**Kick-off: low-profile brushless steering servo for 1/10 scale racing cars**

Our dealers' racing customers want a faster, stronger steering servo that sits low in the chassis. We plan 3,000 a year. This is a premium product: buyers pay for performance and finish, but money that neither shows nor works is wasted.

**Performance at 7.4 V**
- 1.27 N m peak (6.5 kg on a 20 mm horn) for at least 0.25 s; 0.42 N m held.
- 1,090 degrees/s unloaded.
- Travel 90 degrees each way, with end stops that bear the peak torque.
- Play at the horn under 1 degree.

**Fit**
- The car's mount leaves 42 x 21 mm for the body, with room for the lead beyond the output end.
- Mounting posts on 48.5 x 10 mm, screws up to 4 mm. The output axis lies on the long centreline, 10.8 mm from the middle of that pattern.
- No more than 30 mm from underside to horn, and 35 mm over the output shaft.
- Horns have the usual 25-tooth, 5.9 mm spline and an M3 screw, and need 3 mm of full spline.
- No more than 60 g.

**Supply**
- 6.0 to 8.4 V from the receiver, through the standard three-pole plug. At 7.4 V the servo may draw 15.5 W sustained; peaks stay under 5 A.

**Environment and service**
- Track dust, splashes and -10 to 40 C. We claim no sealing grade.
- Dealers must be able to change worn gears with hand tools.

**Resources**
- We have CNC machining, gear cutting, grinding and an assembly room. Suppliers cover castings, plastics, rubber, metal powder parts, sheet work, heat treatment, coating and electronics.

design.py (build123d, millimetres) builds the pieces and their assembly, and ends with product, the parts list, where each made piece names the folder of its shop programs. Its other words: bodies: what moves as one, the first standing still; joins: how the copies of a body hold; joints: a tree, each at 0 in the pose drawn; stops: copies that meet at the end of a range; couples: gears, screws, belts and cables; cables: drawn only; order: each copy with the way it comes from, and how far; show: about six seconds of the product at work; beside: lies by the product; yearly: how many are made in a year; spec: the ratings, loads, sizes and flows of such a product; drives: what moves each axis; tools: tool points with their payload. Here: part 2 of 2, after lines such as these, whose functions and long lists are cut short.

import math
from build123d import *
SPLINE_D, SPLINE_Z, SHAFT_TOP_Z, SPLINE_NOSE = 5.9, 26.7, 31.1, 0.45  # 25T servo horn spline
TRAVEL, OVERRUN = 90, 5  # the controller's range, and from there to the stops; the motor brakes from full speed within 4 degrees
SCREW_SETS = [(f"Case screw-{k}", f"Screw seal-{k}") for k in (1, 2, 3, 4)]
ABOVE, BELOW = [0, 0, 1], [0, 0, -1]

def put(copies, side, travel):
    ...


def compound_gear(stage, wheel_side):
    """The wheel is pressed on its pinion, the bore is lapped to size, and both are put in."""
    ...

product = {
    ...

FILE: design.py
    "order": [
        {"put": ["Middle case-1"]},
        put(["Short pin-1", "Short pin-2", "Long pin-1"], ABOVE, 15),
        {"group": "motor", "steps": [{"put": ["Motor stator-1", "Motor rotor-1"]}, put(["Motor pinion-1"], ABOVE, 5), put(["Motor insulator-1"], BELOW, 5)]},
        put(["@motor"], BELOW, 25),
        put(["Motor screw-1", "Motor screw-2"], ABOVE, 10),
        put(["Sensor body-1", "Sensor shaft-1"], BELOW, 25),
        put(["Sensor screw-1"], BELOW, 15),
        put(["Grommet-1"], BELOW, 10),
        put(["Board-1"], BELOW, 10),
        {"group": "tray", "steps": [{"put": ["Bottom cover-1"]}, put(["Insulator-1"], ABOVE, 10), put(["Seam seal-2"], ABOVE, 10)]},
        put(["@tray"], BELOW, 10),
        put(["Shim-1"], ABOVE, 18),
        # the potentiometer is set to mid travel by its reading; then the shaft slides on at neutral, first over the key and then over the boss
        {"group": "shaft", "steps": [
            {"put": ["Output gear-1"]},
            put(["Stop pin-1"], BELOW, 6),
            put(["Bearing inner ring-1", "Bearing outer ring-1"], BELOW, 6)]},
        put(["@shaft"], ABOVE, 18),
        # pressing a wheel on closes its pinion's bore: after that, each bore is lapped by hand on a wire until a 1.515 plug gauge passes, and washed
        # pins, bores, thrust faces, teeth and the shaft seal get synthetic lithium grease, NLGI 1 with PTFE, 0.3 g in all
        *compound_gear("Third", ABOVE),
        *compound_gear("First", BELOW),
        *compound_gear("Second", ABOVE),
        put(["Bearing inner ring-2", "Bearing outer ring-2"], ABOVE, 10),
        put(["Shaft seal-1"], ABOVE, 8),
        put(["Seam seal-1"], ABOVE, 20),
        put(["Plug-1"], ABOVE, 35),  # it comes on the lead, which is threaded through the grommet and soldered to the board beforehand
        put(["Gear cover-1"], ABOVE, 15),
        *[put([copy], ABOVE, 25) for pair in SCREW_SETS for copy in pair],
    ],
    "beside": ["Gear cover-1", *(copy for pair in SCREW_SETS for copy in pair)],
    "show": [
        {"move": {"output": TRAVEL}, "seconds": 1.5},
        {"move": {"output": -TRAVEL}, "seconds": 2.5},
        {"move": {"output": 30}, "seconds": 1.2},
        {"move": {"output": 0}, "seconds": 0.8},
    ],
    # watts: 7.4 V x 2.1 A, the limit after the first 0.3 s of a stall; the rated torque takes 11 W at full speed and 4 W held
    "spec": {"grams": 56, "volts": 7.4, "watts": 15.5, "size": [None, None, SHAFT_TOP_Z], "mates": [["Output gear-1", "M3"]],
             "loads": [{"joint": "output", "newton_metres": 1.27}]},
}
